We build automatic welding stations to order for structural steel shops, usually one per customer and about 20 a year. We need the design of a gantry robot welding workstation with one torch, for flat frames too large to turn or carry to a robot.

1. Work: frames up to 7 m wide, 15 m long and 0.9 m high, set down by overhead crane and welded where they lie.
2. Site: a floor of 12 m by 24 m, with 6.0 m of free height. The hall crane used for erection lifts 5 t.
3. Tool: 6 kg on an ISO 9409-1-63-4-M6 flange; a 500 A torch, with 1.2 mm wire from 250 kg drums of 505 mm diameter.
4. Speeds: 170 mm/s lengthwise, 333 mm/s across, 167 mm/s vertically.
5. The bridge may sag 1 mm at most as the torch crosses it.
6. No loss of power or air, and no single broken drive part, may let the whole arm fall.
7. An operator must be able to follow the weld over its full length, and a fitter must get safely to anything mounted high up. Guards against falls to EN ISO 14122-3; whatever people stand on carries 1,500 N.
8. The stops at the ends of the lengthwise travel take 15 kN each.
9. Supply: 380 V, three-phase, 50 Hz, 35 kW; air at 6 bar. Surroundings: -10 to 45 °C, spatter and grinding dust.
10. Every axis must be repairable with single motors, reducers and bearings from stock suppliers, under one controller, without a robot maker's service contract.
11. Building cost: 150,000 dollars at most, welding set included.
12. We have the usual machine builder's shop for machining, fabrication, painting and electrical assembly. Suppliers cover castings, forgings, extrusions, mouldings, printed parts, heat treatment, plating and circuit boards.

# The design

**What the work asks**

1. **Load cases.** I take the travelling portal as 10 t, the carriage with all it carries as 2 t, and column plus arm as 0.5 t (4.9 kN). These are estimates to be weighed. Strength is rarely critical; sag, guidance and cable length decide most sizes.

**Reaching a 7 m by 15 m frame**

2. **A portal on floor rails.** An arm of 1.45 m reach beside the frame covers a fifth of its width. A bridge on a raised runway would move no legs, but needs two braced rows of posts that block the sides. I choose legs on two 20 m tracks, 8 m apart.
3. **The arm hangs from a lift column.** An upright arm on a bridge would have to reach down past the bridge. Hanging, with 1,500 mm of lift, the torch points down at 1.01 m above the slats at the top of the stroke and reaches them lower down.
4. **The work lies on 39 slats** of 80 mm tube at 500 mm pitch, tops at 315 mm. The tops stay unpainted and a bus bar joins the slats, so weld current returns without crossing paint or a bearing.
5. **Source, drum and cabinet ride with the arm.** From the floor, wire would be pushed through more than 20 m of conduit. Their tray rolls on four castors on the deck and is only towed, which keeps most of its weight off the carriage's guides.

**A bridge that neither sags nor twists**

6. **Closed box, 1,520 x 420 mm, 8,480 mm long.** Skins are 10 mm, webs 16 and 10 mm; I = 1.42 x 10⁹ mm⁴. Sag at mid-span is 19,600 N x 8,000³ / (48 x 210,000 x I) = 0.7 mm, or 0.8 mm with shear and twist. The column hangs 1,043 mm ahead of the beam's middle, so torsion matters: closed, J is 4.0 x 10⁹ mm⁴; the same plates left open give 1.7 x 10⁶.
7. **Guides only where precision pays.** The cross axis has two size 45 profile rails on pads milled after welding. Doing that over two 20 m tracks would break the price, so travel uses planed QU70 crane rail.

**Keeping two trucks square on 8 m of gauge**

8. **One side guides, the other floats.** A beam 55 K warmer than the floor grows 8,000 x 12 x 10⁻⁶ x 55 = 5.3 mm. The left drive plate clasps the rail head between two rollers; the right one slides 7 mm each way.
9. **Rack, not driven wheels.** Wheels can slip and skew the portal. Each truck has a pinion on a module 3 rack, and the two motors are paired electrically. A needle bearing close behind the teeth carries each pinion shaft.

**Nine axes from few drives**

10. **Our own arm.** A complete bought arm fails need 10. Ours uses stock reducers and motors. Six of its and the portal's motors are the same 2 kW servo (6.4 N m), which also serves the price.

| Axis | Needed | Motor through gearing, before losses | Rated |
|---|---|---|---|
| Travel | 10 t x 0.3 m/s² + 1% rolling = 4 kN | 2 x 6.4 x 40 / 0.036 m = 14 kN | 12 kN |
| Cross | 2 t x 0.5 m/s² + drag = about 1.3 kN | 6.4 x 20 / 0.036 = 3.6 kN | 3 kN |
| Lift | 4.9 kN | 6.4 x 40 / 0.036 = 7.1 kN | 6 kN |
| J1 | 65 kg m² x 7 rad/s² = 455 N m | 6.4 x 120 = 770 | 490 |
| J2 | 60 kg x 9.81 x 0.8 m = 470 N m | 6.4 x 121 = 770 | 600 |
| J3 | 20 kg x 9.81 x 0.67 m = 131 N m | 2.4 x 105 = 250 | 200 |
| J4 | 6 kg x 9.81 x 0.27 m = 16 N m | 1.27 x 50 x 48/30 = 100 | 70 |
| J5 | 6 kg x 9.81 x 0.25 m + 6 N m from J6 = 21 N m | 0.64 x 50 x 32/24 = 43 | 25 |
| J6 | 6 kg x 9.81 x 0.1 m = 6 N m | 0.64 x 50 = 32 | 20 |

Masses and levers of the arm are estimates. The lift blocks stand 320 mm apart; column and stretched arm tip them with 4.9 kN x 0.145 m + 60 kg x 9.81 x 0.96 m = 1.3 kN m, about 2.0 kN per block, which is light for size 35.

11. **Holding the column.** The motor's brake holds 13 x 40 / 0.036 = 14 kN, but only through the gearing. Two spring-closed rail brakes of 5 kN grip the guides directly and open by air.
12. **A hollow wrist.** The torch cable runs through J4 and J6 instead of swinging outside. The reducers of J5 and J6 sit in the forearm's prongs; a mitre pair turns J6, which couples it to J5.

**People on a moving machine**

13. **The operator rides** on a platform 700 mm up, with the console. A ladder on the right leads to the deck. The tray's tow arm passes under the rear guardrail and the lift drive under the front one, so posts stand only at the corners. The deck's eight hand holes of 180 mm, for guiding the cables, lie in the lift drive's lane beyond a toe plate; in the walkway a foot would go through them.
14. **No open edge at ladder or platform.** Self-closing gates that open inward shut the ladder's head and the platform's step. The ladder's gate is 1,190 mm wide, so the carriage is parked well to the left of it. Without more, about 330 mm beside the console and the side over the truck's nose would be open, 700 mm up: a folded plate closes the first, and rails with toe plates the second. They leave the operator 600 mm between the fences.

**Cables and hoses**

Three energy chains serve travel, cross and lift. The hose package and wire conduit run outside the arm in one length; a booster on the carriage pushes the wire. The arm's motor cables part at six connectors on its base.

**Making, at 20 a year**

- Tracks, bed, guardrail and ladder: mostly sawn S235 sections, welded. No tooling, which serves the price.
- Trucks, legs, beam, carriage: laser-cut and folded plate, welded; milling is kept to the guide and rack seats and a few slots.
- Base and turret: sand-cast iron. Upper arm, elbow, forearm: sand-cast A356. One core each and 1.5 to 2° of draft on the drafted faces keep the patterns cheap.
- Wheels, shafts, bearing sleeves: turned C45. Wrist: milled 6061.
- Arm covers: printed PA12, as a mould would not pay.
- Bought: motors, reducers, bearings, guides, racks, crane rail, chains, bellows, gates, welding set, controls.

**Assembly and service**

1. Level and weld the tracks; lay rails, racks, trough and bed.
2. Set the trucks on the rails, then bolt on the legs.
3. Bolt the beam to the legs. With its rails it weighs about 4.3 t.
4. Slide the carriage on from the right; add tray, cabinet and source.
5. Raise the column into its blocks from below, then hang the arm, joint by joint.
6. Fit guardrail, ladder and platform; pull the cables.

Travel drives come out through a hatch in each truck. Slotted plates set the mesh of the cross and lift drives.

**Check against the brief**

1. Work: met. J1 covers 17.3 m of the bed; with the forearm level and the torch down, the wrist reaches 3.55 m from the middle on the shorter side; where the safe zone stops the carriage earlier, leaning the upper arm out by 35° adds 350 mm. At the left edge the arm turns to the rear, to stay 500 mm clear of the platform. Height 1.01 m.
2. Site: met. 10.0 m wide, 21.8 m long with the arm stretched forward, 5.45 m high; heaviest lift about 4.3 t.
3. Tool: flange (four M6 on 63 mm), 500 A torch and drum (505 mm in a ring of 549 mm) met; the load of 6 kg is to be tested. The torques above hold for 6 kg with its centre up to 150 mm beyond the flange and 100 mm off its axis. J5 has 25 - 21 = 4 N m left for the wrist's own weight and the cable, which must be worked out.
4. Speeds: met. At 3,000 rpm the motors allow 283, 565 and 283 mm/s.
5. Sag: met, 0.8 mm, if the guide seats are milled with the beam resting on its ends. Otherwise its own weight adds 5 x 36,000 N x 8,000³ / (384 x 210,000 x I) = 0.8 mm.
6. Falling: met on loss of power or air, 10 kN against 4.9 kN. **Missed** for a part that breaks in the moving lift drive: no sensor follows the column itself, so the rail brakes close only when the machine is stopped. A broken drive part at J2 to J5 also lets the links beyond it swing down.
7. Access: met for the operator, who rides along; **missed** for the fitter: the way past the tray to the cabinet's door is at most 335 mm wide, with cables in it and the tow arm across it. Guardrail: **missed**. Height (1,100 mm), toe plates and gaps comply, but over 8.4 m between posts it gives an estimated 116 mm where 30 is allowed. Openings at ladder and platform: closed by gates, rails and a plate; no gap between their rails is over 470 mm, where 500 is allowed. Step from ladder to deck: **missed**; between top rung and deck 4,445 - 4,240 = 205 mm are open, where EN ISO 14122-4 allows 75. Also **missed**: the lowest rung is 615 mm up, where one pitch (280 mm) is allowed, and the stringers stand 1,110 mm apart, where 600 is. Rung: met, 1,500 x 1,110 / 4 / 2,340 mm³ = 178 N/mm² against 235. Deck: met, as even a strip 300 mm wide from web to web bears 1,500 x 1,454 / 4 / 5,000 mm³ = 109 N/mm² against 235. Platform floor and step: to be tested.
8. End stops: the stop plate bears 15,000 x 170 / 22,400 mm³ = 114 N/mm² against 225 (S235 over 16 mm thick); buffers, bolts, truck nose, rail claw and the track's end plate are to be tested.
9. Supply: not shown. The arc alone takes 500 A x 39 V = 19.5 kW; its sum with losses and drives must be set against 35 kW. The rail brakes are bought for the 6 bar supplied. Climate: not shown. The cabinet's heat at 45 °C and the bought units' limits at -10 °C must be worked out, and filters and bellows tested in dust and spatter.
10. Repair: met; motors, reducers and bearings are bought singly, and one controller runs all nine axes.
11. Cost: not costed. Crane rail, welded plate, simple castings and the repeated 2 kW drive serve it, but the whole parts list must be priced against 150,000 dollars before release.
12. Shop: open. The beam's pads need a mill that travels 8.4 m; whether yours does is still to be asked.

The controller must also keep the torch off the carriage's cover, which it can meet with J2 at 114°.

**Still to change**

None of this is in the model that follows yet, and all five points hold up its release.

1. Lift: an encoder on the column itself must close the rail brakes as soon as it and the motor disagree. They must be rated to catch a moving load; the drop is to be tested.
2. Arm: a fence must keep people from under the links in automatic mode, and its gate and the one at the platform's step must stop the drives. The operator rides inside the fence, so a see-through screen on the platform must catch a swinging link (its strength is to be tested); for repair a prop must carry the links.
3. Tray: a way at least 600 mm wide (EN ISO 14122-2), clear of cables and tow arm, must lead from the ladder to cabinet, source and drum. How it fits on the deck is to be worked out.
4. Guardrail: long rails and corner posts must become four times as stiff sideways (116 / 30 = 3.9). Their section is to be worked out together with the bridges, which share the load between both sides.
5. Ladder: a plate on the beam's end, level with the deck, 150 mm deep and 1,000 mm wide, must narrow the gap at the top rung to 55 mm and carry 1,500 N. The stringers must move in to 600 mm apart and reach down to a first rung at most one pitch above the floor.

design.py (build123d, millimetres) builds the pieces and their assembly, and ends with product, the parts list, where each made piece names the folder of its shop programs. Its other words: bodies: what moves as one, the first standing still; joins: how the copies of a body hold; joints: a tree, each at 0 in the pose drawn; stops: copies that meet at the end of a range; couples: gears, screws, belts and cables; cables: drawn only; order: each copy with the way it comes from, and how far; show: about six seconds of the product at work; stands: false if it is held, hung or bolted down; mounted: what a wall, door or bench holds; slings: cloth or cord fast to two bodies; yearly: how many are made in a year; spec: the ratings, loads, sizes and flows of such a product; drives: what moves each axis; tools: tool points with their payload; tolerances: datums, sizes and fits that matter, by piece. Part 1 of 8:

FILE: design.py
"""Gantry robot welding workstation: a rail portal with cross carriage, lift column and an inverted six-axis arm."""
import functools
import math
from bisect import bisect
from itertools import accumulate

from build123d import *


# ---------------------------------------------------------------- fasteners
PITCH = {3: 0.5, 4: 0.7, 5: 0.8, 6: 1.0, 8: 1.25, 10: 1.5, 12: 1.75, 16: 2.0, 20: 2.5}
CLEAR = {3: 3.4, 4: 4.5, 5: 5.5, 6: 6.6, 8: 9, 10: 11, 12: 13.5, 16: 17.5, 20: 22}  # ISO 273 medium
HEAD = {3: (5.5, 2.5), 4: (7, 3), 5: (8.5, 4), 6: (10, 5), 8: (13, 6), 10: (16, 8), 12: (18, 10), 16: (24, 14), 20: (30, 17)}  # ISO 4762: head, key
NUTS = {4: (7, 3.2, 5), 5: (8, 4.7, 6.2), 6: (10, 5.2, 7), 8: (13, 6.8, 9.2)}  # ISO 10511: across flats, height of the hexagon and in all
KEYS = {14: (5, 2), 19: (6, 2.5), 22: (6, 2.5), 32: (10, 3)}  # DIN 6885: width, and height above the shaft
SHRINK_FIT, SLIP_FIT, HUB_SCREW_IN = 0.03, 0.02, 10  # pinions are shrunk on their shafts; hubs slip on the motors, over a key, and have a set screw
GROMMETS = {"Web": (110, 10), "Floor": (110, 4), "Pedestal": (90, 5), "Cabinet": (90, 2), "Elbow": (50, 17), "Arm": (50, 8), "Lid": (40, 2), "Desk": (35, 4), "Nose": (20, 10)}  # hole and wall
GROMMET_LIP, EARTH_STUD, EARTH_BOSS = (4, 2.2), (6, 20), (25, 5)
RETURN_STUD, RETURN_BOSS, RETURN_NUT = (12, 40), (40, 12), (18, 10.8)
BUFFERS = {"large": (50, 50, 10, 28), "medium": (40, 30, 8, 23), "small": (20, 15, 6, 10)}  # diameter, height, thread, stud

# ---------------------------------------------------------------- tracks and bed
GAUGE = 8000
TRACK_START, TRACK_SECTION, TRACK_SECTIONS = -450, 4000, 5
TRACK_LENGTH = TRACK_SECTION * TRACK_SECTIONS
FOOT, FOOT_PITCH, ANCHOR_X = (420, 120, 20), 2000, 170
LEVELLING = (300, 76)  # four M16 threads in each foot, for the screws that level it before it is grouted
TRACK_W, TRACK_FLANGE, TRACK_WEB, TRACK_TOP = 250, 15, 12, 230
TRACK_WEB_H = TRACK_TOP - FOOT[2] - 2 * TRACK_FLANGE
STIFFENER = (100, 10)
RAIL_H, RAIL_FOOT, RAIL_WEB, RAIL_HEAD = 120, (120, 18), 28, (70, 32)  # crane rail QU70, planed on its head and at the seat of the rack
RAIL_TOP = TRACK_TOP + RAIL_H
CLIP, CLIP_LIP, CLIP_X, CLIP_FIRST, CLIP_PITCH = (44, 50, 28), 16, 83, 50, 1000
CLIP_SHIFT, RACK_SCREW_SINK = 5, 10.5
JACK, JACK_X, JACK_Y, JACK_Z = (30, 60, 50), 85, 70, 11
DOG, DOG_X = (25, 80, 60), 95
DOG_Y = {"left": (830, 1030, 17770, 17970), "right": (18070, 18270)}  # the rear pairs, at which the portal is squared
RACK_W, RACK_PITCH_LINE, PINION_D, MESH = 29, 26, 72, 0.2  # module 3; teeth are drawn as their pitch faces
RACK_L, TRAVEL_RACKS, CROSS_RACKS, TRAVEL_RACK_Z = 216 * 3 * math.pi, 9, 4, 55  # racks are sold with 216 teeth, and are butted
END_PLATE_H, END_T, STOP_T = 270, 20, 25
STOP_Z, STOP_SHOULDER, STOP_TOP, STOP_TIP, STOP_BOLTS, BUFFER_Z = 195, 300, 530, 90, [(-60, 260), (60, 260)], 430
TROUGH_X, TROUGH_W, TROUGH_ANGLE, TIE = -4440, 275, (70, 130, 5), (430, 120, 20)
GLIDE_BAR, GLIDE_PITCH, GLIDE_BARS, GLIDE_SCREW_PITCH, GLIDE_HOLE = (30, 1990, 60), 2000, 5, 1000, 7
SLAT_LENGTH, SLAT, SLAT_WALL, SLAT_PITCH, SLAT_Z, SLATS = 7000, 80, 4, 500, 275, 39
STAND, STAND_PITCH, STANDS, STAND_FOOT, STAND_TOE = (80, 40, 3), 1000, 7, (90, 260, 10), 60
STAND_H = SLAT_Z - SLAT / 2 - STAND_FOOT[2]
BUS_BAR, RETURN_BAY = (80, SLAT_PITCH - STAND_FOOT[1], STAND_FOOT[2]), 18  # the weld return joins the middle feet of all slats, and is tapped behind this one

# ---------------------------------------------------------------- trucks and legs; x points outward, y along the rail
PORTAL_Y = 7520
TRUCK_W, TRUCK_SIDE_T, TRUCK_SKIN_T = 400, 16, 10
TRUCK_IN = TRUCK_W - 2 * TRUCK_SIDE_T
TRUCK_NOSE, TRUCK_SHOULDER, TRUCK_SILL = 1170, 680, 1050
TRUCK_BOTTOM, NOSE_BOTTOM, NOSE_TOP, TRUCK_TOP = 358, 470, 690, 1180
NOSE_LIP = 90  # folded back under the nose, it takes the buffer's force to the truck's sides
FLANGE_T, LEG_FOOT, WAY_D = 25, (520, 1380), 280
LEG_FOOT_BOLTS = [(x, y) for x in (-228, 228) for y in (-560, -190, 190, 560)]
HATCH, HATCH_Z, HATCH_LAP, COVER_T = (540, 500), 790, 30, 2
HATCH_SCREWS = [(x * (HATCH[0] + HATCH_LAP) / 2, y * (HATCH[1] + HATCH_LAP) / 2) for x in (-1, 1) for y in (-1, 1)]
SHELF, SENSOR_D, SENSOR_REACH = (500, 20), 18, 104
TRAVEL_PLATE, TRAVEL_PLATE_Y, TRAVEL_BUSH_PITCH, FLOAT = (340, 400), -25, (280, 330), 7  # the left drive guides the portal; the right one floats this far each way
PLATE_BUSH, PLATE_BUSH_COLLAR, PLATE_SPOT, PLATE_PLAY = 20, (36, 6), (40, 1.5), 0.2  # the collars lie over spot faces, so that the plate's own thickness doesn't count
WHEEL_D, WHEEL_FLANGE_D, WHEEL_W, WHEEL_GROOVE, WHEEL_Y = 250, 286, 110, 74, 850
WHEEL_Z, FLOATING_GROOVE = RAIL_TOP + WHEEL_D / 2, RAIL_HEAD[0] + 2 * FLOAT + 2
WHEEL_BEARING, AXLE_PLAY, AXLE_DISC, SPACER_D = (50, 110, 27), 0.4, (80, 8), 62  # 6310
BEARING_FIT = 0.02  # interference of a ball bearing's ring on its seat
AXLE_D, WHEEL_SEAT = WHEEL_BEARING[0] + BEARING_FIT / 2, WHEEL_BEARING[1] - BEARING_FIT  # k6 and N7; both rings are pressed, so the bearings have C4 clearance
ROLLER, ROLLER_STUD, ROLLER_NUT = (52, 24), (24, 20, 40), (30, 15)  # cam follower KRE 52: eccentric collar, thread and length of its stud
ROLLER_Y, ROLLER_BLOCK, ROLLER_BLOCK_IN, ROLLER_WELL, ROLLER_PLAY = -130, (60, 70, 25), 23, 44, 0.2
CLAW_W, CLAW_T, CLAW_BOTTOM, CLAW_TOP, CLAW_PLAY, CLAW_BOLTS = 240, 12, 290, 560, 2, [(-90, 535), (90, 535)]
NOSE_COVER_Z, NOSE_COVER_H, NOSE_COVER_GAP, NOSE_COVER_LEG, NOSE_COVER_SCREW = 478, 144, 28, 100, 60
SAFETY_EDGE, EDGE_Z, EDGE_SCREW_PITCH, EDGE_LEAD_X = (50, 50), 595, 280, 160  # depth and height of the bumpers that stop the portal
SIGNAL_BOX, SIGNAL_BOX_AT = (160, 60, 100), (-380, 850)
STOP_BOX, STOP_BOX_SCREWS, STOP_BOX_AT, LEAD_HOLE = (68, 68, 53), 84, (-150, 1650), 14
PENDANT, PENDANT_AT, HOLDER_T, HOLDER_SCREWS = (260, 200, 60), (-420, 1560), 3, (160, 270)
LEG_W, LEG_D, LEG_FACE_T, LEG_SIDE_T = 380, 1200, 12, 10
LEG_BOTTOM, KNEE_Z, HAUNCH_Z, HAUNCH_X, LEG_TOP = TRUCK_TOP + 2 * FLANGE_T, 2740, 3010, -490, 3230
LEG_HEAD_X, LEG_HEAD_D = (-610, 240), 1480
LEG_HEAD_BOLTS = [(x, y) for x in (-550, -250, -20, 190) for y in (-680, 680)]
GUSSET_T, FOOT_GUSSET, HEAD_GUSSET, HAUNCH_GUSSET, GUSSET_TIP = 16, (60, 250), (115, 240), (110, 190), 15
FOOT_GUSSET_X, HEAD_GUSSET_X, SIDE_GUSSET_Y = (-125, 125), (-370, 95), (-380, 0, 380)
PEG, PEG_Y, PEG_Z = (20, 230), (-560, 0), (1150, 2315)

# ---------------------------------------------------------------- beam, guardrail and ladder; y from the portal's middle
BEAM_L, BEAM_D, BEAM_LIP, BEAM_BOTTOM, DECK = 8480, 1500, 10, LEG_TOP + 2 * FLANGE_T, 3700
BEAM_T, FRONT_WEB_T, BEAM_END_T = 10, 16, 16
WEB_FACE, PAD_T, PAD_SHOULDER, PAD_STOCK = -730, 22, 4, 30  # guides and racks lie on pads, which are milled after welding, with a shoulder to line them up
GUIDE_SEAT = WEB_FACE - PAD_T
WEB_H = DECK - BEAM_BOTTOM - 2 * BEAM_T
DIAPHRAGM_T, DIAPHRAGMS, DIAPHRAGM_PITCH, DIAPHRAGM_HOLE = 8, 7, 1130, 240
DECK_HOLE, DECK_HOLES, DECK_HOLE_Y = 180, 8, 490
RUNNER, RUNNER_Y, TOE_BAR = (100, 50, 4), 200, (30, 30, 2)
GUIDE_45 = dict(w=45, h=38, pitch=105, screw=12, sink=17, top=70, block=(139, 86), holes=(60, 60), thread=10, deep=17)  # profile rail 45
GUIDE_35 = dict(w=34, h=29, pitch=80, screw=8, sink=12, top=55, block=(138, 70), holes=(72, 50), thread=8, deep=12)  # profile rail 35
CROSS_RAIL_L, CROSS_RAILS, CROSS_RAIL_Z, CROSS_RACK_Z = 2100, 4, (3350, 3630), 3425  # each guide is a matched set of butted lengths
CROSS_PAD, CROSS_RACK_PAD = (70, 15), (40, 18, 2030)  # width, width of the shoulder, length
CROSS_RANGE, CROSS_STOP_Z, STOP_BLOCK, STRIKER = (-3300, 2750), 3555, (100, 55, 40), (60, 80, 40)
CROSS_SENSOR, CROSS_FLAG = (-200, 3500), (40, 8, 30)
BELLOWS_PLEAT, BELLOWS_DEPTH, BELLOWS_T, BELLOWS_FRONT = 20, 20, 1, -813
BELLOWS_FRAME, BELLOWS_FRAME_SCREWS = (20, 220, 350), 160  # its width, the height of the lug that the carriage is screwed to, and its own, which ends short of ledge and lip
STRIP, BELLOWS_END = (50, 10), (130, 10)
TRACK_LENGTHS, TRACK_SCREWS, LIP, LEDGE = 4, 4, (40, 24, -790), (74, 22, -751)  # the bellows run between a lip and a ledge: width, height, y of the screws
RAILING, RAILING_WALL, RAILING_X, RAILING_Y, MID_RAIL_Z = 40, 3, 4190, 735, 4250
HANDRAIL_H, TOE_PLATE_H, FLAT_T = 1100, 100, 5  # heights over deck and platform to EN ISO 14122-3; thickness of toe plates and knee rails
TOP_RAIL_Z = DECK + HANDRAIL_H - RAILING / 2
TOE_PLATE_Y, TOE_LAP = (-360, 650), 20  # the walkway's edges, behind the lift motor's lane and inside the rear feet; the end plate laps the beam
BALUSTER_PITCH, BALUSTERS, BRIDGE_X, BRIDGE_Z = 650, 12, (-4125, -1375, 1375, 4125), 5430
POST_FOOT, POST_FOOT_BOLT = (100, 40, 12), 36
CORNER_FOOT, CORNER_BOLTS, CORNER_WALL, GUARD_WALL = (100, 100, 16), (70, 64), 5, 4  # for the service load of EN ISO 14122-3
RAIL_SLEEVE = (12, 1.5)  # keeps a bolt from crushing the top rail
LADDER_X, LADDER_Y, LADDER_BOTTOM, RUNG, RUNG_PITCH, RUNGS = 4460, 575, 560, 30, 280, 12
HOOP, HOOP_Z, STAY_Z, RETURN_Z, RETURN_BOLT_Z = (5, 40), (2530, 3080, 3630, 4180), (1400, 1950, 2530, 3080), 3320, (3380, 3560)
BARRIER, BARRIER_Z, BARRIER_SCREWS = (25, 30, 560), 4350, 590  # two beams of light across the way from the ladder to the deck
CROSS_TRAY, CROSS_TRAY_X, CROSS_TRAY_Z = (220, 70, 3), (-2300, 1600), 3295

# ---------------------------------------------------------------- platform and console; y from the portal's middle
PLATFORM_X, PLATFORM_Y, PLATFORM_Z, PLATFORM_T = (-4880, -3800), (-2450, -515), 700, 4
PLATFORM_NOTCH, PLATFORM_TAIL, FRAME, FRAME_WALL = (-4210, -1260), (-4560, -180), 50, 3
PLATFORM_BEAM, PLATFORM_BOLT_Y, PLATFORM_PAD = (100, 4), (-1000, -790, -580), (100, 190, 10)  # depth and wall of the tube that carries it
FENCE, FENCE_WALL, FENCE_TOP = 30, 2, PLATFORM_Z + HANDRAIL_H
KNEE_RAIL_H, KNEE_RAIL_Z = 30, (PLATFORM_Z + TOE_PLATE_H + FENCE_TOP - FENCE) / 2  # midway between toe plate and handrail
FENCE_LEFT_Y, FENCE_RIGHT_Y = (-1895, -645), (-2370, -1290)
FENCE_NOSE_Y = (FENCE_RIGHT_Y[1], -720)  # beside the truck's nose, as far as the leg's foot
STEP, STEP_X, STEP_Z = (170, 560, 8), -4900, 380
GATE, GATE_RAILS, STEP_GATE, LADDER_GATE = (30, 25), (380, 740, HANDRAIL_H), 500, 2 * LADDER_Y + RAILING  # height and depth of the rails, their tops over the floor, and the gates' widths
PEDESTAL_X, PEDESTAL_TOP_X, PEDESTAL_Y, PEDESTAL_TOP = (-4540, -4266), -4450, (-505, -215), 1400
CONSOLE_HEAD, CONSOLE_HEAD_X, CONSOLE_HEAD_Y, CONSOLE_WAY = (180, 3), -4358, (-640, -300), GROMMETS["Pedestal"][0]
CONSOLE_OPENING, CONSOLE_LID, CONSOLE_LID_BOLTS = 130, 170, (150, 150)
NECK, NECK_AT = (76.1, 3), (-4365, -588)
DESK, DESK_AT, DESK_TURN, DESK_T = (520, 310, 40), (-4450, -665, 1830), -28, 4
MONITOR, MONITOR_AT, MONITOR_TILT, MONITOR_LIFT, MONITOR_FOOT = (440, 310, 30), (30, 50), 18, 150, (180, 90, 12)
KEYBOARD, KEYBOARD_AT, STOP_BUTTON_AT, SWITCH = (300, 110, 18), (-70, -60), (200, -90), (88, 30)

# ---------------------------------------------------------------- carriage, tray and column; y from the portal's middle
CARRIAGE_W, CARRIAGE_T, CARRIAGE_Z = 896, 25, (3210, 3890)
LANE = 2  # depth of the lanes that are milled for the blocks after welding
CARRIAGE_BACK = GUIDE_SEAT - GUIDE_45["top"] + LANE
CARRIAGE_FRONT = CARRIAGE_BACK - CARRIAGE_T
CROSS_BLOCK_X, LIFT_RAIL_X, LIFT_BLOCK_Z = 310, 87, (3320, 3640)
CROSS_PINION = (CROSS_BLOCK_X, CROSS_RACK_Z + RACK_PITCH_LINE + PINION_D / 2)
LIFT_RACK_X, LIFT_PAD, LIFT_RACK_PAD = -45, (45, 25, 35), (35, 10, 15)  # width, thickness and stock of the rails' pads and of the rack's; they hold the raw tube clear of the pinion
LIFT_PINION = (LIFT_RACK_X + RACK_PITCH_LINE + PINION_D / 2, 3800)
LIFT_RANGE, LIFT_STOP, LIFT_STOP_AT, LIFT_SENSOR = (-1450, 50), (60, 140, 50), (156, 3570), (145, 3800)
RAIL_BRAKE, VALVE, VALVE_AT = dict(GUIDE_35, block=(170, 70)), (70, 24, 36), (150, -640)
BOOSTER, BOOSTER_AT, BOOSTER_AXIS, BOOSTER_FEET = (90, 180, 120), (-165, -720), 70, (60, 120)  # pushes the wire from the drum to the arm
FRONT_COVER_Z, FRONT_COVER_D, FRONT_COVER_CHAMFER, FRONT_COVER_SCREW_Z = (3210, 4000), 450, 65, (3260, 3550, 3840)
TOW, TOW_T, TOW_HOLE, TOW_BOLTS = (800, 620), 8, 70, [(x, -270) for x in (-340, -120, 120, 340)]
TRAY_X, TRAY_Y, TRAY_T, TRAY_RIM = (-860, 1115), (-300, 380), 6, 38
TRAY_Z = CARRIAGE_Z[1] + TOW_T
TRAY_TOP = TRAY_Z + TRAY_T
CASTOR_X, CASTOR_WHEEL, CASTOR_PLATE, CASTOR_HOLES = (-760, 1010), (100, 40), (100, 85, 4), (80, 60)
CASTOR_H = 128
CASTOR_PAD_T = TRAY_Z - DECK - RUNNER[1] - CASTOR_H
TOW_ARM_X, TOW_ARM_Y, CHAIN_SHOE_T = 1340, (340, BEAM_D / 2 + CROSS_TRAY[0] / 2), 8
CABLE_REST = (140, 400, 4)  # carries the cables under the guardrail, inside the tow arm
CABINET_X, CABINET_Y, CABINET_H, CABINET_T = (-845, -215), (-250, 330), 685, 2
CABINET_W, CABINET_D = CABINET_X[1] - CABINET_X[0], CABINET_Y[1] - CABINET_Y[0]
CABINET_FLOOR_T, CABINET_BOLTS = 6, [(x, y) for x in (-150, 250) for y in (-240, 240)]
LOUVRE, LOUVRE_PITCH, LOUVRE_Z, CABINET_MOUTH, CABINET_LID = (60, 10), (112, 54), 210, (490, 80, 60), (420, 110, 520)
HOOK, HOOK_AT = (12, 90, 60, 30), (-240, 510)
DOOR_LIP, FAN, FAN_AT, FAN_FILTER, GRILLE = 25, (200, 60, 180), [(-140, 500), (140, 500)], (168, 168, 12), (160, 8, 12, 13)
DOOR_STOP_AT = (150, 220)
PANEL_Y, PANEL_T, PANEL_Z = -180, 4, (110, 660)
DRIVE, DRIVE_PITCH, DRIVE_Z, DRIVES = (50, 170, 175), 58, 545, 10
MODULES = {"Controller": ((150, 130, 110), (-205, 340)), "Power supply": ((70, 130, 120), (-90, 340)),
           "Safety relay": ((45, 100, 115), (-15, 340)), "Contactor": ((55, 100, 100), (55, 340)), "Breakers": ((160, 75, 90), (-150, 190))}  # size, place
BOARD, BOARD_HOLES, BOARD_AT, BOARD_LIFT = (150, 70, 1.6), (140, 60), [(195, 385), (195, 295)], 10
BOARD_SUPPLY, BOARD_INPUT, BOARD_OUTPUTS = (-60, 13), (-60, -20.5), [(x, 25) for x in range(-26, 55, 20)]  # middles of the plugs
WELDER, WELDER_AT, WELDER_TURN, WELDER_BOLTS = (250, 540, 500), (250, 40), 18, [(x, y) for x in (-90, 90) for y in (-170, 170)]
DRUM_D, DRUM_H, HOOD_H, HOOD_TIP, DRUM_AT, DRUM_RING = 505, 505, 225, 60, (803, 35), (559, 5, 95)
COLUMN, COLUMN_WALL, COLUMN_R, COLUMN_Z = 240, 10, 16, (3055, 5280)
COLUMN_Y = CARRIAGE_FRONT + LANE - GUIDE_35["top"] - LIFT_PAD[1] - COLUMN / 2
COLUMN_FLANGE, COLUMN_CAP_T, COLUMN_GUSSET = (400, 25), 12, (70, 100)
LIFT_RAIL_Z, LIFT_DOG, LIFT_DOG_Y, LIFT_DOG_BOLT, EYE = (3115, 5275), (40, 70, 50), 80, 16, (16, 150, 110, 55)
BOOM, BOOM_Z, BOOM_Y, BOOM_FLANGE = (48.3, 3), (3150, 3050), -1660, (140, 10)
SCANNER_PLATE, SCANNER_BAR, SCANNER_NECK, SCANNER_PLATE_T = (520, 230), 50, (340, 35), 8
SCANNER, SCANNER_Z, GUARD_D, GUARD_T = (340, 80, 110), -100, 290, 3
CHAIN_END, CHAIN_END_T, CHAIN_WALL, CHAIN_BOLT_IN = 80, 10, 5, 15
FLOOR_CHAIN = dict(w=260, h=60, r=215, fixed=5550, moving=4020, sag=(200, 1800), anchor=90)  # both runs go on to the platform, which tows the upper one; it glides on the lower
CROSS_CHAIN = dict(w=190, h=50, r=175, fixed=1800, moving=1800)
LIFT_CHAIN = dict(w=190, h=50, r=174, fixed=870, moving=1480)
FLOOR_LOOP_Y = 3000
LIFT_LOOP_Z, LIFT_CHAIN_X = 4650, -306

# ---------------------------------------------------------------- arm; upright, z from the base's face, x forward
SHOULDER_X, SHOULDER_Z, UPPER_ARM, ELBOW_RISE, FOREARM, WRIST = 160, 438.4, 615, 200, 640.5, 99.5
SERVO_130 = dict(frame=130, length=200, flange=12, pilot=110, pcd=145, screw=8, shaft=22, reach=50, plug=23)
SERVO_80 = dict(frame=80, length=150, flange=8, pilot=70, pcd=90, screw=6, shaft=19, reach=35, plug=17)
SERVO_60 = dict(frame=60, length=135, flange=7, pilot=50, pcd=70, screw=5, shaft=14, reach=30, plug=17)
SERVO_60_SHORT = dict(SERVO_60, length=115)
PLUGS, PLUG_THREAD, SOCKET_AT = {17: (21, 45), 23: (27, 60)}, 10, 0.89  # diameter and length of the motors' M17 and M23 plugs; the socket's place along the motor
GEARBOX = dict(body=120, length=150, pilot=90, pcd=110, screw=8, out=6, out_d=80, out_pcd=63, out_n=8, out_screw=8, spigot=40)  # with an output flange
PINION_REACH, PINION_SEAT, PINION_SHAFT, SHAFT_FLANGE_T, NEEDLE_BEARING = 123, 32, 46, 10, (40, 62, 23)  # an NA 4908 carries the shaft just behind the pinion
PINION_DISC, DISC_SCREW, SHAFT_END = (42, 6), (6, 20, 13.44), PINION_REACH - 0.5  # a disc and an ISO 10642 screw (size, length, head) hold the pinion on
BELL_FLANGE, BELL_D, BELL_NECK, BELL_ROOM, BELL_WAY = (130, 10), 94, (74, 34, 46), (82, 28), 56
DRIVE_PLATE, DRIVE_PLATE_T, DRIVE_PLATE_BOLTS, MESH_TAKE_UP, DRIVE_WINDOW = 170, 20, (144, 144), 4, 130  # slots set the mesh
J1_REDUCER = dict(od=222, flange=22, body=182, spigot=14, out=46, out_d=150, pcd=204, n=12, screw=8, out_pcd=120, out_n=12, out_screw=10, bore=62)
J2_REDUCER = dict(od=190, flange=22, body=160, spigot=14, out=46, out_d=130, pcd=175, n=16, screw=8, out_pcd=96, out_n=12, out_screw=10, bore=34)
J3_REDUCER = dict(od=145, flange=20, body=120, spigot=14, out=40, out_d=104, pcd=133, n=16, screw=6, out_pcd=76, out_n=12, out_screw=8, bore=30)
WAVE_32 = dict(od=147, flange=11, body=115, depth=32.5, out=25, out_d=97, pcd=132, n=12, screw=5, out_pcd=72, out_n=12, out_screw=5, length=65.5, bore=36, shaft=44, in_d=54, in_pcd=45, in_screw=4)
WAVE_20 = dict(od=95, flange=8, body=74, depth=25.5, out=19, out_d=62, pcd=84, n=12, screw=3, out_pcd=46, out_n=8, out_screw=4, length=51.5, bore=21, shaft=26, in_d=34, in_pcd=27.5, in_screw=3)
PILOT_PLAY, PILOT_DEPTH, LEAD_IN, DRAFT, BLEND = 0.06, 2, 0.6, 2, 5
BASE_FOOT, BASE_FOOT_T, BASE_BOLT, BASE_R, BASE_H, BASE_WALL = 355, 25, 300, 160, 144, 10
BASE_BOX, BASE_WINDOW, BASE_FLOOR = (282, 200, 136), (150, 90, 70), 18
BASE_TOOLING, TOOLING_HOLE = (200, 324), 8  # holes that hold a casting in its fixture
CONNECTOR_PLATE, CONNECTOR, CONNECTOR_PITCH = (184, 118, 3), (26, 50), (45, 42)  # one for each motor
ZERO_HOLE = (5, 8)  # a gauge with two pins enters the holes on both sides of a joint when it stands at its zero
J1_LUG, J1_STOP_X, J1_STOP, J1_STOP_BOSS = (225, 24, 152, 185), -210, (30, 42), (44, 8)  # the lug meets the sleeve 3 degrees beyond each end of the range
STOP_POST, STOP_BORE, J2_STOP_AT, J3_STOP_AT, SPOT_FACE = (40, 128), 17, (145, 254), (112, 78), 2  # the upper arm's buffers meet these posts 3 degrees beyond the ranges
REST_POST, REST_PAD, REST_STUD = (30, 85), (-5, -130, 20), (10, 25, 11)  # and this one when it leans back; thread, length and depth in the turret of its stud
J1_SEAT, J1_MOTOR_X, TURRET_R, TURRET_TOP, TURRET_WALL = 147, -100, 186, 225, 10
J1_OUT = J1_SEAT - J1_REDUCER["out"]
CENTRE_GEAR, CABLE_TUBE, TUBE_SEAL, GREASE_PORTS = (160, 12), (48, 3), (48, 62, 8), [(45, -62), (45, 62)]
J2_PORT_PCD, J3_PORT_PCD = 148, 104  # a filling and a venting port beside each motor
HUB_FACE, LUG_T, SHOULDER_R, LUG_ROOT = -66, 45, 100, (50, 178)
PIER_X, PIER_W, PIER_R = 98, 60, 12  # a pier carries the lug of J2 through the grease room to the turret's floor
J2_SEAT, J3_SEAT = HUB_FACE + J2_REDUCER["out"], HUB_FACE + J3_REDUCER["out"]
J2_SPACER_T, J3_SPACER_T, INPUT_HUB_END = 37, 17, -27  # the motors' shafts end before the teeth of the input gears
SPOOL, SPOOL_AT, SPOOL_PAD, SPOOL_BRACKET = (300, 105), (-105, 86, 460), (-60, 128, 36), (135, 6)
CLAMP, CLAMP_AT, CLAMP_BORE, CLAMP_SCREWS = (50, 35, 30), (-16, 490), 26, 38  # holds the cables between the twist of J1 and the loop of J2
UPPER_ARM_ROWS = [(s, back, front, -104, -24, 5, -64) for s, back, front in
                  [(-88, -88, 88), (20, -88, 88), (90, -92, 64), (170, -98, 36), (300, -99, 29), (450, -99, 29), (530, -88, 48), (600, -78, 78), (693, -78, 78)]]
UPPER_ARM_ENDS, UPPER_ARM_WALL = dict(start=(88, "z"), end=(78, "z")), 8
HUB_R, HUB_FLOOR, HUB_MOUTH, HUB_BACK, HUB_CAP, HUB_CAP_SCREW_R = 74, 20, 116, -107, (144, 8), 65
HARNESS_HOLE, HARNESS_AT, BUMPER_AT = 50, [(175, -32), (502, -26)], [(165, 48), (165, -106), (504, 44), (553, -87)]
BUMPER_BOSS = (14, 21)  # diameter and depth of the metal round each buffer's thread, inside the arm
HARNESS_LANES = {"J6": -22, "J3": -12, "J4": -2, "J5": 6}  # the cables cross the elbow side by side, between its hub and the sweep of the feeder's shelf
ELBOW_R, ELBOW_LUG_T, ELBOW_X, ELBOW_Y, ELBOW_H, ELBOW_WALL = 78, 50, (16, 235), (-80, 78), 184, 13
J4_SEAT = ELBOW_X[1]
J4_OUT = J4_SEAT + WAVE_32["out"]
J4_MOTOR_FACE, J4_BRACKET_T, J4_BRACKET_X, ELBOW_COVER_H, BELT_TAKE_UP = 165, 4, (95, 135), 81, 3
ELBOW_TOOLING, FOREARM_TOOLING = [(62, 80), (165, 93)], (44, 44)
ELBOW_POCKET, ELBOW_RIM_Z, ELBOW_COVER_X, ELBOW_BOSS = (33, 212, 142), 78, (70, 212), (66, 75, 4)
FEEDER, FEEDER_X, FEEDER_Z, FEEDER_SHELF, FEEDER_BOLTS, ELBOW_CABLE_HOLE = (170, 130, 170), -195, 122, (120, 6), [(-35, -45), (35, -45)], GROMMETS["Elbow"][0]
STOP_PIN, STOP_PIN_R, STOP_PIN_SEAT, PIN_FIT = (8, 40), 80, 18, 0.02  # ISO 8734: two hardened pins that meet before J4 winds its cables up
BELT_PITCH, BELT_W, BELT_BACK, BELT_LAND = 5, 9, 1.2, 0.57  # HTD 5M
J4_BELT, J5_BELT, J6_BELT = (30, 48, 88), (24, 32, 162), (30, 30, 135)  # teeth of motor pulley, driven pulley and belt
WRIST_X = FOREARM - J4_OUT
FORK_OUT, FORK_IN, FORK_R, FOREARM_FLANGE, FOREARM_TOP, MOTOR_BOX = 72, 56, 54, (88, 15), 150, (180, 46)
WRIST_MOTOR_Z, MOTOR_PLATE, MOTOR_PLATE_BOLTS, MOTOR_WINDOW, PLUG_WINDOW, PACKER_T = 92, (64, 92, 5), (44, 78), 66, 44, 20
SIDE_COVER_SEAM, SIDE_COVER_WALL, J5_COVER_H, J6_COVER_H = 172, 2.5, 54, 63
MOTOR_COVER_SCREWS, BELT_COVER_SCREWS = [(24, 34), (97, 139), (140, 34)], [(195, 130), (200, 17), (318, 74), (316, -22)]
WRIST_R, WRIST_Y, WRIST_HEAD, WRIST_CHEEK_Y = 49, (-40, 44), (18, 80), 21  # the wrist is open behind its head, so that the torch cable bends about J5
CHEEK_T, CHEEK_BOLTS, CHEEK_DOWELS, DOWEL = 14, [(x, z) for x in (48, 63) for z in (-40, 40)], [(64, -24), (64, 24)], (6, 20)
GEAR_ROOM, GEAR_PORT_X = (74, 24), 29.5  # bore and floor of the grease room of the mitre gears, which turn at the speed of J6, behind its reducer
MITRE = dict(module=2, teeth=32, face=8, backlash=0.1, dish=(49, 29), seat=33, back=35, bore=33, pcd=41)  # lengths are from the apex
WRIST_BEARING, BEARING_SHOULDER = (50, 65, 7), (54, 61)  # 6810; the shoulders of its inner and outer rings
SLEEVE_FLANGE, SLEEVE_BOSS, SLEEVE_PCD, SHIM_T = (98, 5), 70, 90, 0.5  # the shims are chosen to set the mesh
DRIVE_HUB, DRIVE_SPIGOT, DRIVE_PIN, DRIVE_PIN_PCD, DRIVE_PIN_TURN = (70, 7), (20, 6), (6, 12), 34, 67.5
FUNNEL_BORE, FUNNEL_MOUTH, FUNNEL_SEAT, FUNNEL_END, O_RING, O_RING_X = 25, 34, (40, 5), 42, (28, 2), 38
TOOL_FLANGE = dict(d=80, t=10, pcd=63, screw=6, pilot=40, pin=6, deep=6, bore=32)  # ISO 9409-1-63-4-M6
CHEEK_FACE = WRIST_Y[0] - CHEEK_T
J5_SEAT, J6_SEAT = CHEEK_FACE + PILOT_DEPTH - WAVE_20["out"], FORK_OUT + WAVE_20["flange"]
J4_BELT_X, J5_BELT_Y, J6_BELT_Y = J4_SEAT - 46, J5_SEAT - 40, J6_SEAT + 37
PULLEY_T, PULLEY_GAP = 15, (4.4, 3.3)
TORCH_MOUNT, TORCH_NECK, TORCH_BEND, NOZZLE = (48, 160, 10), (20, 110, 80, 35), 36, (24, 65)

# ================================================================ features that many pieces share
UP, DOWN, RIGHT, LEFT, BACK, FRONT = (0, 0, 1), (0, 0, -1), (1, 0, 0), (-1, 0, 0), (0, 1, 0), (0, -1, 0)
ABOVE, BELOW = (Align.CENTER, Align.CENTER, Align.MIN), (Align.CENTER, Align.CENTER, Align.MAX)
BOTH = (-1, 1)


def at(point, up=UP, along=None):
    """The place at point whose z is up and whose x is along."""
    return Plane(point, x_dir=along or (BACK if abs(up[0]) > 0.9 else RIGHT), z_dir=up).location


def on_x(x, points):
    return [(x, y, z) for y, z in points]


def on_y(y, points):
    return [(x, y, z) for x, z in points]


def on_z(z, points):
    return [(x, y, z) for x, y in points]


def ring(pcd, count, start=0, centre=(0, 0)):
    turns = [math.radians(start + 360 * k / count) for k in range(count)]
    return [(centre[0] + pcd / 2 * math.cos(a), centre[1] + pcd / 2 * math.sin(a)) for a in turns]


def corners(size, centre=(0, 0)):
    return [(centre[0] + i * size[0] / 2, centre[1] + j * size[1] / 2) for i in BOTH for j in BOTH]


def row(count, pitch, centre=0):
    return [centre + (k - (count - 1) / 2) * pitch for k in range(count)]


def middle(span):
    return (span[0] + span[1]) / 2


def length_of(span):
    return span[1] - span[0]


def drill(d, points, face, depth):
    """Holes into the face that looks that way."""
    with Locations(*[at(p, face) for p in points]):
        Cylinder(d / 2, depth, align=BELOW, mode=Mode.SUBTRACT)


def tap(size, points, face, depth):
    """Blind threads, drilled three pitches deeper."""
    drill(size, points, face, depth)
    drill(size - PITCH[size], points, face, depth + 3 * PITCH[size])


def zero_hole(place, depth=ZERO_HOLE[1]):
    mouth, face = place
    drill(ZERO_HOLE[0], [mouth], face, depth)


def seat(d, points, face, depth):
    """A bore with a lead-in."""
    drill(d, points, face, depth)
    with Locations(*[at(p, face) for p in points]):
        Cone(d / 2, d / 2 + LEAD_IN, LEAD_IN, align=BELOW, mode=Mode.SUBTRACT)


def boss(d, points, face, height, taper=0):
    with Locations(*[at(p, face) for p in points]):
        if taper:
            Cone(d / 2, d / 2 - height * math.tan(math.radians(taper)), height, align=ABOVE)
        else:
            Cylinder(d / 2, height, align=ABOVE)


def block(xs, ys, zs, mode=Mode.ADD):
    with Locations((middle(xs), middle(ys), middle(zs))):
        Box(abs(length_of(xs)), abs(length_of(ys)), abs(length_of(zs)), mode=mode)


def blend(radius, points):
    """Rounds the corners of a casting that pass nearest to the points."""
    fillet([edges().sort_by_distance(p)[0] for p in points], radius)


def key(shaft, zs):
    block((0, shaft / 2 + KEYS[shaft][1]), (-KEYS[shaft][0] / 2, KEYS[shaft][0] / 2), zs)


def keyway(shaft, zs):
    block((0, shaft / 2 + KEYS[shaft][1] + 0.3), (-KEYS[shaft][0] / 2, KEYS[shaft][0] / 2), zs, Mode.SUBTRACT)


def folded(path, t, radius, plane):
    """The section of a bent sheet: one face runs along path, the metal lies to its left."""
    path = [Vector(p) for p in path]
    sides = [Vector(a.Y - b.Y, b.X - a.X).normalized() for a, b in zip(path, path[1:])]
    other = [p + (m + n) * (t / (1 + m.dot(n))) for p, m, n in zip(path, [sides[0], *sides], [*sides, sides[-1]])]
    with BuildSketch(plane) as cut:
        Polygon(*[(p.X, p.Y) for p in path + other[::-1]], align=None)
        for k in range(1, len(path) - 1):
            inner, outer = (other[k], path[k]) if sides[k - 1].cross(sides[k]).Z > 0 else (path[k], other[k])
            fillet(cut.vertices().sort_by_distance(inner)[0], radius)
            fillet(cut.vertices().sort_by_distance(outer)[0], radius + t)
    return cut.sketch


def tangent(point, centre, r, side):
    """Where a line from point touches the circle; side 1 keeps the circle on its right."""
    dx, dy = point[0] - centre[0], point[1] - centre[1]
    a = math.atan2(dy, dx) - side * math.acos(r / math.hypot(dx, dy))
    return centre[0] + r * math.cos(a), centre[1] + r * math.sin(a)


def flat_bar(x, y, z):
    """A bar or plate that stands on z = 0."""
    with BuildPart() as bar:
        with BuildSketch():
            Rectangle(x, y)
        extrude(amount=z)
    return bar.part


def box_tube(w, h, wall, length, radius=None):
    """Hollow section along z, from 0."""
    radius = radius or 2 * wall
    with BuildPart() as tube:
        with BuildSketch():
            RectangleRounded(w, h, radius)
            RectangleRounded(w - 2 * wall, h - 2 * wall, radius - wall, mode=Mode.SUBTRACT)
        extrude(amount=length)
    return tube.part


def round_tube(d, wall, length):
    with BuildPart() as tube:
        with BuildSketch():
            Circle(d / 2)
            Circle(d / 2 - wall, mode=Mode.SUBTRACT)
        extrude(amount=length)
    return tube.part


def turned(profile, bevel=0):
    """A round piece about z from its half section of (diameter, z); bevel breaks the edges at both ends."""
    with BuildPart() as piece:
        with BuildSketch(Plane.XZ):
            Polygon(*[(d / 2, z) for d, z in profile], align=None)
        revolve(axis=Axis.Z)
        if bevel:
            rims = piece.edges().filter_by(GeomType.CIRCLE).group_by(Axis.Z)
            chamfer(rims[0] + rims[-1], bevel)
    return piece.part


def gusset(size):
    with BuildPart() as plate:
        with BuildSketch(Plane.XZ):
            Polygon((0, 0), (size[0], 0), (size[0], GUSSET_TIP), (GUSSET_TIP, size[1]), (0, size[1]), align=None)
        extrude(amount=GUSSET_T / 2, both=True)
    return plate.part


# ================================================================ lofted links
def section(x, y0, y1, z0, z1, n, mid, slope, side):
    """The outline across X at x: y0 to y1 wide at height mid, z0 to z1 high. n: 2 an ellipse, 3 full, 6 nearly square; (above, below) if they differ. Both halves lean in from mid by slope, the draft."""
    y, half, edges = (y0 + y1) / 2, (y1 - y0) / 2, []
    for high, power in zip((z1 - mid, z0 - mid), n if isinstance(n, tuple) else (n, n)):
        if abs(high) < 1e-6:
            edges.append(Edge.make_line((x, y1, mid), (x, y0, mid)))
            continue
        lean = min(slope * abs(high), 0.6 * half)
        turns = [k * math.pi / 400 for k in range(401)]
        rise = [abs(math.sin(t)) ** (2 / power) if 0 < k < 400 else 0 for k, t in enumerate(turns)]
        fine = [Vector(x, y + (half - lean * r) * math.copysign(abs(math.cos(t)) ** (2 / power), math.cos(t)), mid + high * r) for t, r in zip(turns, rise)]
        run = [0, *accumulate((b - a).length for a, b in zip(fine, fine[1:]))]
        spots = [(bisect(run, s := run[-1] * k / 12) - 1, s) for k in range(1, 12)]
        points = [fine[0], *(fine[i] + (fine[i + 1] - fine[i]) * ((s - run[i]) / (run[i + 1] - run[i])) for i, s in spots), fine[-1]]
        ways = [Vector(0, -lean, way * high).normalized() * (run[-1] / 12) for way in (1, -1)]
        edges.append(Edge.make_spline(points, ways, parameters=list(range(13)), scale=False))
    return Wire([edges[side < 0], Edge.make_line((x, y0, mid), (x, y1, mid))] if side else edges)


def rounded(s, depth, how):
    """Rows that close the end s over depth: a "dome", a barrel about "y" or "z" (which narrows at its tip, for draft), or "flat" with an edge of that radius."""
    x, y0, y1, z0, z1, n, mid = s
    y, out = (y0 + y1) / 2, []
    for f in (0.12, 0.2, 0.3, 0.4, 0.5, 0.6, 0.7, 0.8, 0.87, 0.93, 0.97, 0.99, 1):
        fy, fz = {"dome": (f, f), "y": (1, f), "z": (f, 1 - (1 - f) ** 4 * 1.3), "flat": (1, 1)}[how]
        edge = abs(depth) * (1 - f) * (how == "flat")
        out.append((x + depth * (1 - math.sqrt(1 - f * f)), y + (y0 - y) * fy + edge, y + (y1 - y) * fy - edge, mid + (z0 - mid) * fz + edge, mid + (z1 - mid) * fz - edge, n, mid))
    return out


def even(rows):
    """Rows at even steps, on curves that pass through the given ones and never overshoot them: a loft through uneven sections bulges."""
    flat = [(*r[:5], *(r[5] if isinstance(r[5], tuple) else (r[5], r[5])), r[6]) for r in rows]
    steps = [math.hypot(b[0] - a[0], max(abs(v - u) for u, v in zip(a[1:5], b[1:5]))) for a, b in zip(flat, flat[1:])]
    rates = [[(v - u) / h for u, v in zip(a, b)] for a, b, h in zip(flat, flat[1:], steps)]
    slopes = [rates[0], *([2 * p * q / (p + q) if p * q > 0 else 0 for p, q in zip(a, b)] for a, b in zip(rates, rates[1:])), rates[-1]]
    out, count = [], min(max(round(sum(steps) / 15), 20), 40)
    for i in range(count):
        s, k = i * sum(steps) / (count - 1), 0
        while k < len(steps) - 1 and s > steps[k]:
            s, k = s - steps[k], k + 1
        t, h = s / steps[k], steps[k]
        r = [(1 + 2 * t) * (1 - t) ** 2 * a + t * (1 - t) ** 2 * h * p + t * t * (3 - 2 * t) * b + t * t * (t - 1) * h * q for a, b, p, q in zip(flat[k], flat[k + 1], slopes[k], slopes[k + 1])]
        out.append((*r[:5], (r[5], r[6]), r[7]))
    return out


def laid(rows, wall, start, end, past):
    rows = [(*r[:5], r[5] if len(r) > 5 else 2.5, r[6] if len(r) > 6 else (r[3] + r[4]) / 2) for r in rows]
    if wall:
        slope = lambda k, i: (rows[min(k + 1, len(rows) - 1)][i] - rows[max(k - 1, 0)][i]) / (rows[min(k + 1, len(rows) - 1)][0] - rows[max(k - 1, 0)][0])
        rows = [(r[0], *(r[i] + wall * math.hypot(1, slope(k, i)) * (1 if i % 2 else -1) for i in range(1, 5)), *r[5:]) for k, r in enumerate(rows)]
    for way, how in ((1, start), (-1, end)):
        first, rest = (rows[0], rows[1:]) if way > 0 else (rows[-1], rows[-2::-1])
        first = (first[0] + way * (wall if how else -past * bool(wall)), *first[1:])
        rows = ((rounded(first, way * max(how[0] - wall, 1), how[1]) if how else [first]) + rest)[::way]
    return even(rows)

def body(rows, wall=0.0, start=None, end=None, side=0, past=1.0, draft=1.5, at=Plane.XY):
    """A smooth solid along X through rows (x, y0, y1, z0, z1, n, mid); n and mid may be left off; mid = z0 (a flat bottom) is for solid bodies with square or dome ends only.
    start, end: (depth, "dome", "y", "z" or "flat") closes that end inside the first or last x, round or with an edge radius, and the next row lies further in than depth; None cuts it square and leaves it open.
    With wall: the room inside, which runs past an open end. side: 1 or -1 gives only what lies above or below mid; a room then reaches 1 past it, so that a half shell is the one less the other. at: where X, Y and Z lie."""
    rows = [(*r[:6], r[6] - side * bool(wall)) for r in laid(rows, wall, start, end, past)]
    near = [(rows[max(k - 1, 0)], rows[min(k + 1, len(rows) - 1)]) for k in range(len(rows))]
    steep = [min(math.hypot(1, max(abs(b[1] - a[1]), abs(b[2] - a[2])) / (b[0] - a[0])), 4) for a, b in near]
    return Solid.make_loft([at * section(*r, math.tan(math.radians(draft)) * s, side) for r, s in zip(rows, steep)])


# ================================================================ bought parts
def make_screw(size, length):
    head, socket = HEAD[size]
    with BuildPart() as screw:
        Cylinder(size / 2, length, align=BELOW)
        Cylinder(head / 2, size, align=ABOVE)
        with BuildSketch(Plane.XY.offset(size)):
            RegularPolygon(socket / 2, 6, major_radius=False)
        extrude(amount=-size / 2, mode=Mode.SUBTRACT)
    return screw.part


def make_pin(size):
    return turned([(0, 0), (size[0], 0), size, (0, size[1])], 0.6)


def make_o_ring():
    with BuildPart() as seal:
        Torus((O_RING[0] + O_RING[1]) / 2, O_RING[1] / 2)
    return seal.part


def make_set_screw(size, length):
    with BuildPart() as screw:
        Cylinder(size / 2, length, align=BELOW)
        with BuildSketch():
            RegularPolygon(size / 4, 6, major_radius=False)
        extrude(amount=-0.39 * length, mode=Mode.SUBTRACT)
    return screw.part


def make_countersunk_screw(size, length, head):
    with BuildPart() as screw:
        add(turned([(0, -length), (size, -length), (size, (size - head) / 2), (head, 0), (0, 0)]))
        with BuildSketch():
            RegularPolygon(size / 3, 6, major_radius=False)
        extrude(amount=-0.4 * size, mode=Mode.SUBTRACT)
    return screw.part


def hexagon_nut(size, flats, height):
    with BuildPart() as nut:
        with BuildSketch():
            RegularPolygon(flats / 2, 6, major_radius=False)
            Circle(size / 2, mode=Mode.SUBTRACT)
        extrude(amount=height)
    return nut.part


def make_lock_nut(size):
    flats, hexagon, height = NUTS[size]
    with BuildPart() as nut:
        add(hexagon_nut(size, flats, hexagon))
        add(turned([(size, hexagon), (0.94 * flats, hexagon), (0.8 * flats, height), (size, height)]))
    return nut.part


def weld_stud(stud, seat, nut):
    """A weld boss with its stud and nut, drawn as one."""
    size, length = stud
    with BuildPart() as terminal:
        Cylinder(seat[0] / 2, seat[1], align=ABOVE)
        Cylinder(size / 2, length, align=ABOVE)
        with Locations((0, 0, seat[1])):
            add(hexagon_nut(size, *nut))
    return terminal.part


def make_earth_stud():
    return weld_stud(EARTH_STUD, EARTH_BOSS, NUTS[EARTH_STUD[0]][:2])


def make_return_stud():
    return weld_stud(RETURN_STUD, RETURN_BOSS, RETURN_NUT)


def make_grommet(kind):
    """The wall reaches down from z = 0. That of the desk is pushed in from above, and has only a bead below."""
    hole, wall = GROMMETS[kind]
    lip, flange = min(GROMMET_LIP[0], hole / 10), GROMMET_LIP[1]
    bore, rim = hole - 2 * lip, hole + 2 * lip
    under = hole + 1.6 if kind == "Desk" else rim
    return turned([(bore, flange), (rim, flange), (rim, 0), (hole, 0), (hole, -wall), (under, -wall), (under, -wall - flange), (bore, -wall - flange)], 0.8)


def make_guide_roller_stud():
    """The block lies on z = 0 and the roller below it."""
    (collar, thread, length), under = ROLLER_STUD, -ROLLER[1] - 1
    return turned([(0, under - 1), (38, under - 1), (38, under - 0.05), (30, under - 0.05), (30, -0.95), (38, -0.95), (38, 0), (collar - 0.04, 0), (collar - 0.04, 14), (thread, 14), (thread, length), (0, length)])


def make_guide_roller():
    d, w = ROLLER
    return turned([(30.06, -1 - w), (d, -1 - w), (d, -1), (30.06, -1)], 1)


def make_guide_roller_nut():
    return hexagon_nut(ROLLER_STUD[1], *ROLLER_NUT)


def make_buffer(kind):
    d, height, thread, stud = BUFFERS[kind]
    with BuildPart() as buffer:
        Cylinder(d / 2, height, align=ABOVE)
        fillet(buffer.edges().sort_by(Axis.Z)[-1], d / 10)
        Cylinder(thread / 2, stud, align=BELOW)
    return buffer.part


def make_bearing_ring(size, outer):
    """One ring of a ball bearing on z = 0; the balls are drawn as a rib of the inner ring."""
    bore, od, width = size
    race, rib, a, b = (bore + od) / 2, (od - bore) / 6, width / 4, 3 * width / 4
    if outer:
        return turned([(race + 0.1, 0), (od, 0), (od, width), (race + 0.1, width), (race + 0.1, b + 0.03), (race + rib + 0.06, b + 0.03), (race + rib + 0.06, a - 0.03), (race + 0.1, a - 0.03)], 0.4)
    return turned([(bore, 0), (race - rib, 0), (race - rib, a), (race + rib, a), (race + rib, b), (race - rib, b), (race - rib, width), (bore, width)], 0.4)


def rail_section(play=0):
    foot, web, head = RAIL_FOOT[0] / 2, RAIL_WEB / 2, RAIL_HEAD[0] / 2 + play
    under = RAIL_H - RAIL_HEAD[1] - play
    half = [(foot, 0), (foot, RAIL_FOOT[1]), (foot - CLIP_LIP - 2, RAIL_FOOT[1]), (web, 2 * RAIL_FOOT[1]), (web, under), (head, under), (head, RAIL_H - 4), (head - 4, RAIL_H)]
    return half + [(-x, z) for x, z in half[::-1]]


TRAVEL_RACK_HOLES = row(4, RACK_L / 4)
TRAVEL_RACK_Y = [centre + y for centre in row(TRAVEL_RACKS, RACK_L) for y in TRAVEL_RACK_HOLES]


def make_crane_rail():
    with BuildPart() as rail:
        with BuildSketch(Plane.XZ):
            Polygon(*rail_section(), align=None)
        extrude(amount=TRACK_LENGTH / 2, both=True)
        with Locations(*[(0, y, RAIL_H) for y in row(TRACK_LENGTH // FOOT_PITCH - 1, FOOT_PITCH)]):  # ground butt welds: its lengths are joined on site, and listed as one rail
            Box(RAIL_HEAD[0], 2, 0.4, mode=Mode.SUBTRACT)
        with Locations(*[at((-RAIL_WEB / 2, y, TRAVEL_RACK_Z + RACK_W / 2), LEFT) for y in TRAVEL_RACK_Y]):
            CounterBoreHole(CLEAR[10] / 2, 8.5, RACK_SCREW_SINK, RAIL_WEB)
    return rail.part


def make_rail_clip():
    with BuildPart() as clip:
        Box(*CLIP, align=ABOVE)
        block((-CLIP[0] / 2 - CLIP_LIP, -CLIP[0] / 2), (-CLIP[1] / 2, CLIP[1] / 2), (RAIL_FOOT[1], CLIP[2]))
        chamfer(clip.edges().filter_by(Axis.Y).group_by(Axis.Z)[-1], 5)
        with BuildSketch():  # the slot lets the rail be lined up
            SlotOverall(CLEAR[12] + 2 * CLIP_SHIFT, CLEAR[12])
        extrude(amount=CLIP[2], mode=Mode.SUBTRACT)
    return clip.part


def make_travel_rack():
    with BuildPart() as rack:
        block((0, RACK_PITCH_LINE), (-RACK_L / 2, RACK_L / 2), (0, RACK_W))
        drill(10, [(0, y, RACK_W / 2) for y in TRAVEL_RACK_HOLES], LEFT, 18)
    return rack.part


RACK_HOLES = [(x, 11) for x in row(8, RACK_L / 8)]


def make_rack():
    with BuildPart() as rack:
        block((-RACK_L / 2, RACK_L / 2), (0, RACK_PITCH_LINE), (0, RACK_W))
        with Locations(*on_z(RACK_W, RACK_HOLES)):
            CounterBoreHole(CLEAR[8] / 2, 7, 9)
    return rack.part


def make_pinion():
    bore = PINION_SEAT - SHRINK_FIT
    with BuildPart() as pinion:
        add(turned([(bore, 0), (PINION_D - 2 * MESH, 0), (PINION_D - 2 * MESH, RACK_W), (bore, RACK_W)], 1))
        keyway(PINION_SEAT, (0, RACK_W))
    return pinion.part


PINION_KEY = (25, 8)  # length and height


def make_pinion_key():
    """DIN 6885 A, 10 x 8 x 25, as it lies in the pinion shaft."""
    width, rise = KEYS[PINION_SEAT]
    with BuildPart() as bar:
        with BuildSketch(Plane.YZ.offset(PINION_SEAT / 2 + rise)):
            with Locations((0, PINION_REACH - RACK_W / 2)):
                SlotOverall(PINION_KEY[0], width, rotation=90)
        extrude(amount=-PINION_KEY[1])
    return bar.part


def guide_section(guide, play):
    w, h = guide["w"] / 2 + play, guide["h"]
    waist = 0.74 * guide["w"] / 2 + play
    half = [(w, 0), (w, 0.45 * h), (waist, 0.58 * h), (waist, 0.68 * h), (w, 0.8 * h), (w, h + play)]
    return half + [(-y, z) for y, z in half[::-1]]


def guide_holes(guide, length):
    return row(int((length - 30) // guide["pitch"]) + 1, guide["pitch"])


def make_guide_rail(guide, length):
    with BuildPart() as rail:
        with BuildSketch(Plane.YZ):
            Polygon(*guide_section(guide, 0), align=None)
        extrude(amount=length / 2, both=True)
        with Locations(*[(x, 0, guide["h"]) for x in guide_holes(guide, length)]):
            CounterBoreHole(CLEAR[guide["screw"]] / 2, HEAD[guide["screw"]][0] / 2 + 0.5, guide["sink"])
    return rail.part


def make_guide_block(guide):
    (length, width), top = guide["block"], guide["top"]
    with BuildPart() as carriage:
        with Locations((0, 0, top)):
            Box(length - 32, width, top - 9, align=BELOW)
        with Locations((0, 0, top - 2)):  # end caps with their wipers
            Box(length, width - 2, top - 11, align=BELOW)
        with BuildSketch(Plane.YZ):
            Polygon(*guide_section(guide, 0.06), align=None)
        extrude(amount=length, both=True, mode=Mode.SUBTRACT)
        drill(guide["thread"], on_z(top, corners(guide["holes"])), UP, guide["deep"])
    return carriage.part


def rotor_profile(servo, play):
    """Shaft, magnet drum, brake disc and encoder disc; the flange's face lies on z = 0."""
    frame, length, shaft = servo["frame"], servo["length"], servo["shaft"] + play / 5
    steps = [(0.55, 0.12, 0.55), (0.7, 0.64, 0.68), (0.45, 0.86, 0.88)]
    points = [(0, servo["reach"]), (shaft, servo["reach"])]
    for d, top, bottom in steps:
        points += [(shaft, play / 5 - top * length), (d * frame + play, play / 5 - top * length), (d * frame + play, -play / 5 - bottom * length), (shaft, -play / 5 - bottom * length)]
    return points[:-1] + [(0, points[-1][1])]


def socket_of(servo):
    return servo["frame"] / 2, 0, -SOCKET_AT * servo["length"]


def make_motor_plug(thread):
    d, length = PLUGS[thread]
    return turned([(0, -PLUG_THREAD), (thread, -PLUG_THREAD), (thread, 0), (d, 0), (d, 16), (d - 3, 17), (d - 3, length - 12), (d - 1, length - 11), (d - 1, length - 4), (d - 6, length), (0, length)])


def make_servo_stator(servo):
    frame, length = servo["frame"], servo["length"]
    bolts = ring(servo["pcd"], 4, 45)
    with BuildPart() as stator:
        with BuildSketch():
            RectangleRounded(frame, frame, frame / 14)
        extrude(amount=-servo["flange"])
        with BuildSketch(Plane.XY.offset(-servo["flange"])) as stack:  # corners are cut back for the key
            Rectangle(frame, frame)
            chamfer(stack.vertices(), 0.31 * frame)
        extrude(amount=servo["flange"] - 0.78 * length)
        boss(0.7 * frame, [(0, 0, -0.78 * length)], DOWN, 0.22 * length)  # encoder cap
        block((0.25 * frame, 0.5 * frame), (-servo["plug"] / 2 - 3, servo["plug"] / 2 + 3), (-length, -0.78 * length))  # one socket for power, brake and encoder
        drill(servo["plug"], [socket_of(servo)], RIGHT, PLUG_THREAD + 1)
        boss(servo["pilot"] - PILOT_PLAY, [(0, 0, 0)], UP, 3)
        drill(CLEAR[servo["screw"]], on_z(0, bolts), UP, servo["flange"])
        add(turned(rotor_profile(servo, 0.5)), mode=Mode.SUBTRACT)
    return stator.part


def make_servo_rotor(servo):
    with BuildPart() as rotor:
        add(turned(rotor_profile(servo, 0)))
        key(servo["shaft"], (0.45 * servo["reach"], servo["reach"] - 2))
    return rotor.part


GEARBOX_BOLTS, MOTOR_130_BOLTS = ring(GEARBOX["pcd"], 4, 45), ring(SERVO_130["pcd"], 4, 45)
# Hubs on motor shafts: outside diameter, shaft, height of the set screw, its size and length
GEARBOX_HUB = (40, SERVO_130["shaft"], 6 + HUB_SCREW_IN - GEARBOX["length"], 5, 8)
J1_HUB = (-2 * J1_MOTOR_X - CENTRE_GEAR[0] - 2 * MESH, SERVO_130["shaft"], HUB_SCREW_IN, 5, 8)
J2_HUB = (40, SERVO_130["shaft"], 6 + HUB_SCREW_IN - LUG_T - J2_SPACER_T, 5, 8)
J3_HUB = (36, SERVO_80["shaft"], 6 + HUB_SCREW_IN - ELBOW_LUG_T - J3_SPACER_T, 5, 8)
PULLEY_HUB = (28, SERVO_60["shaft"], -BELT_W / 2 - 6.5, 4, 6)


def hub_hole(hub):
    """For the set screw, opposite the key."""
    d, _, z, size, _ = hub
    drill(size, [(-d / 2, 0, z)], LEFT, d / 2)
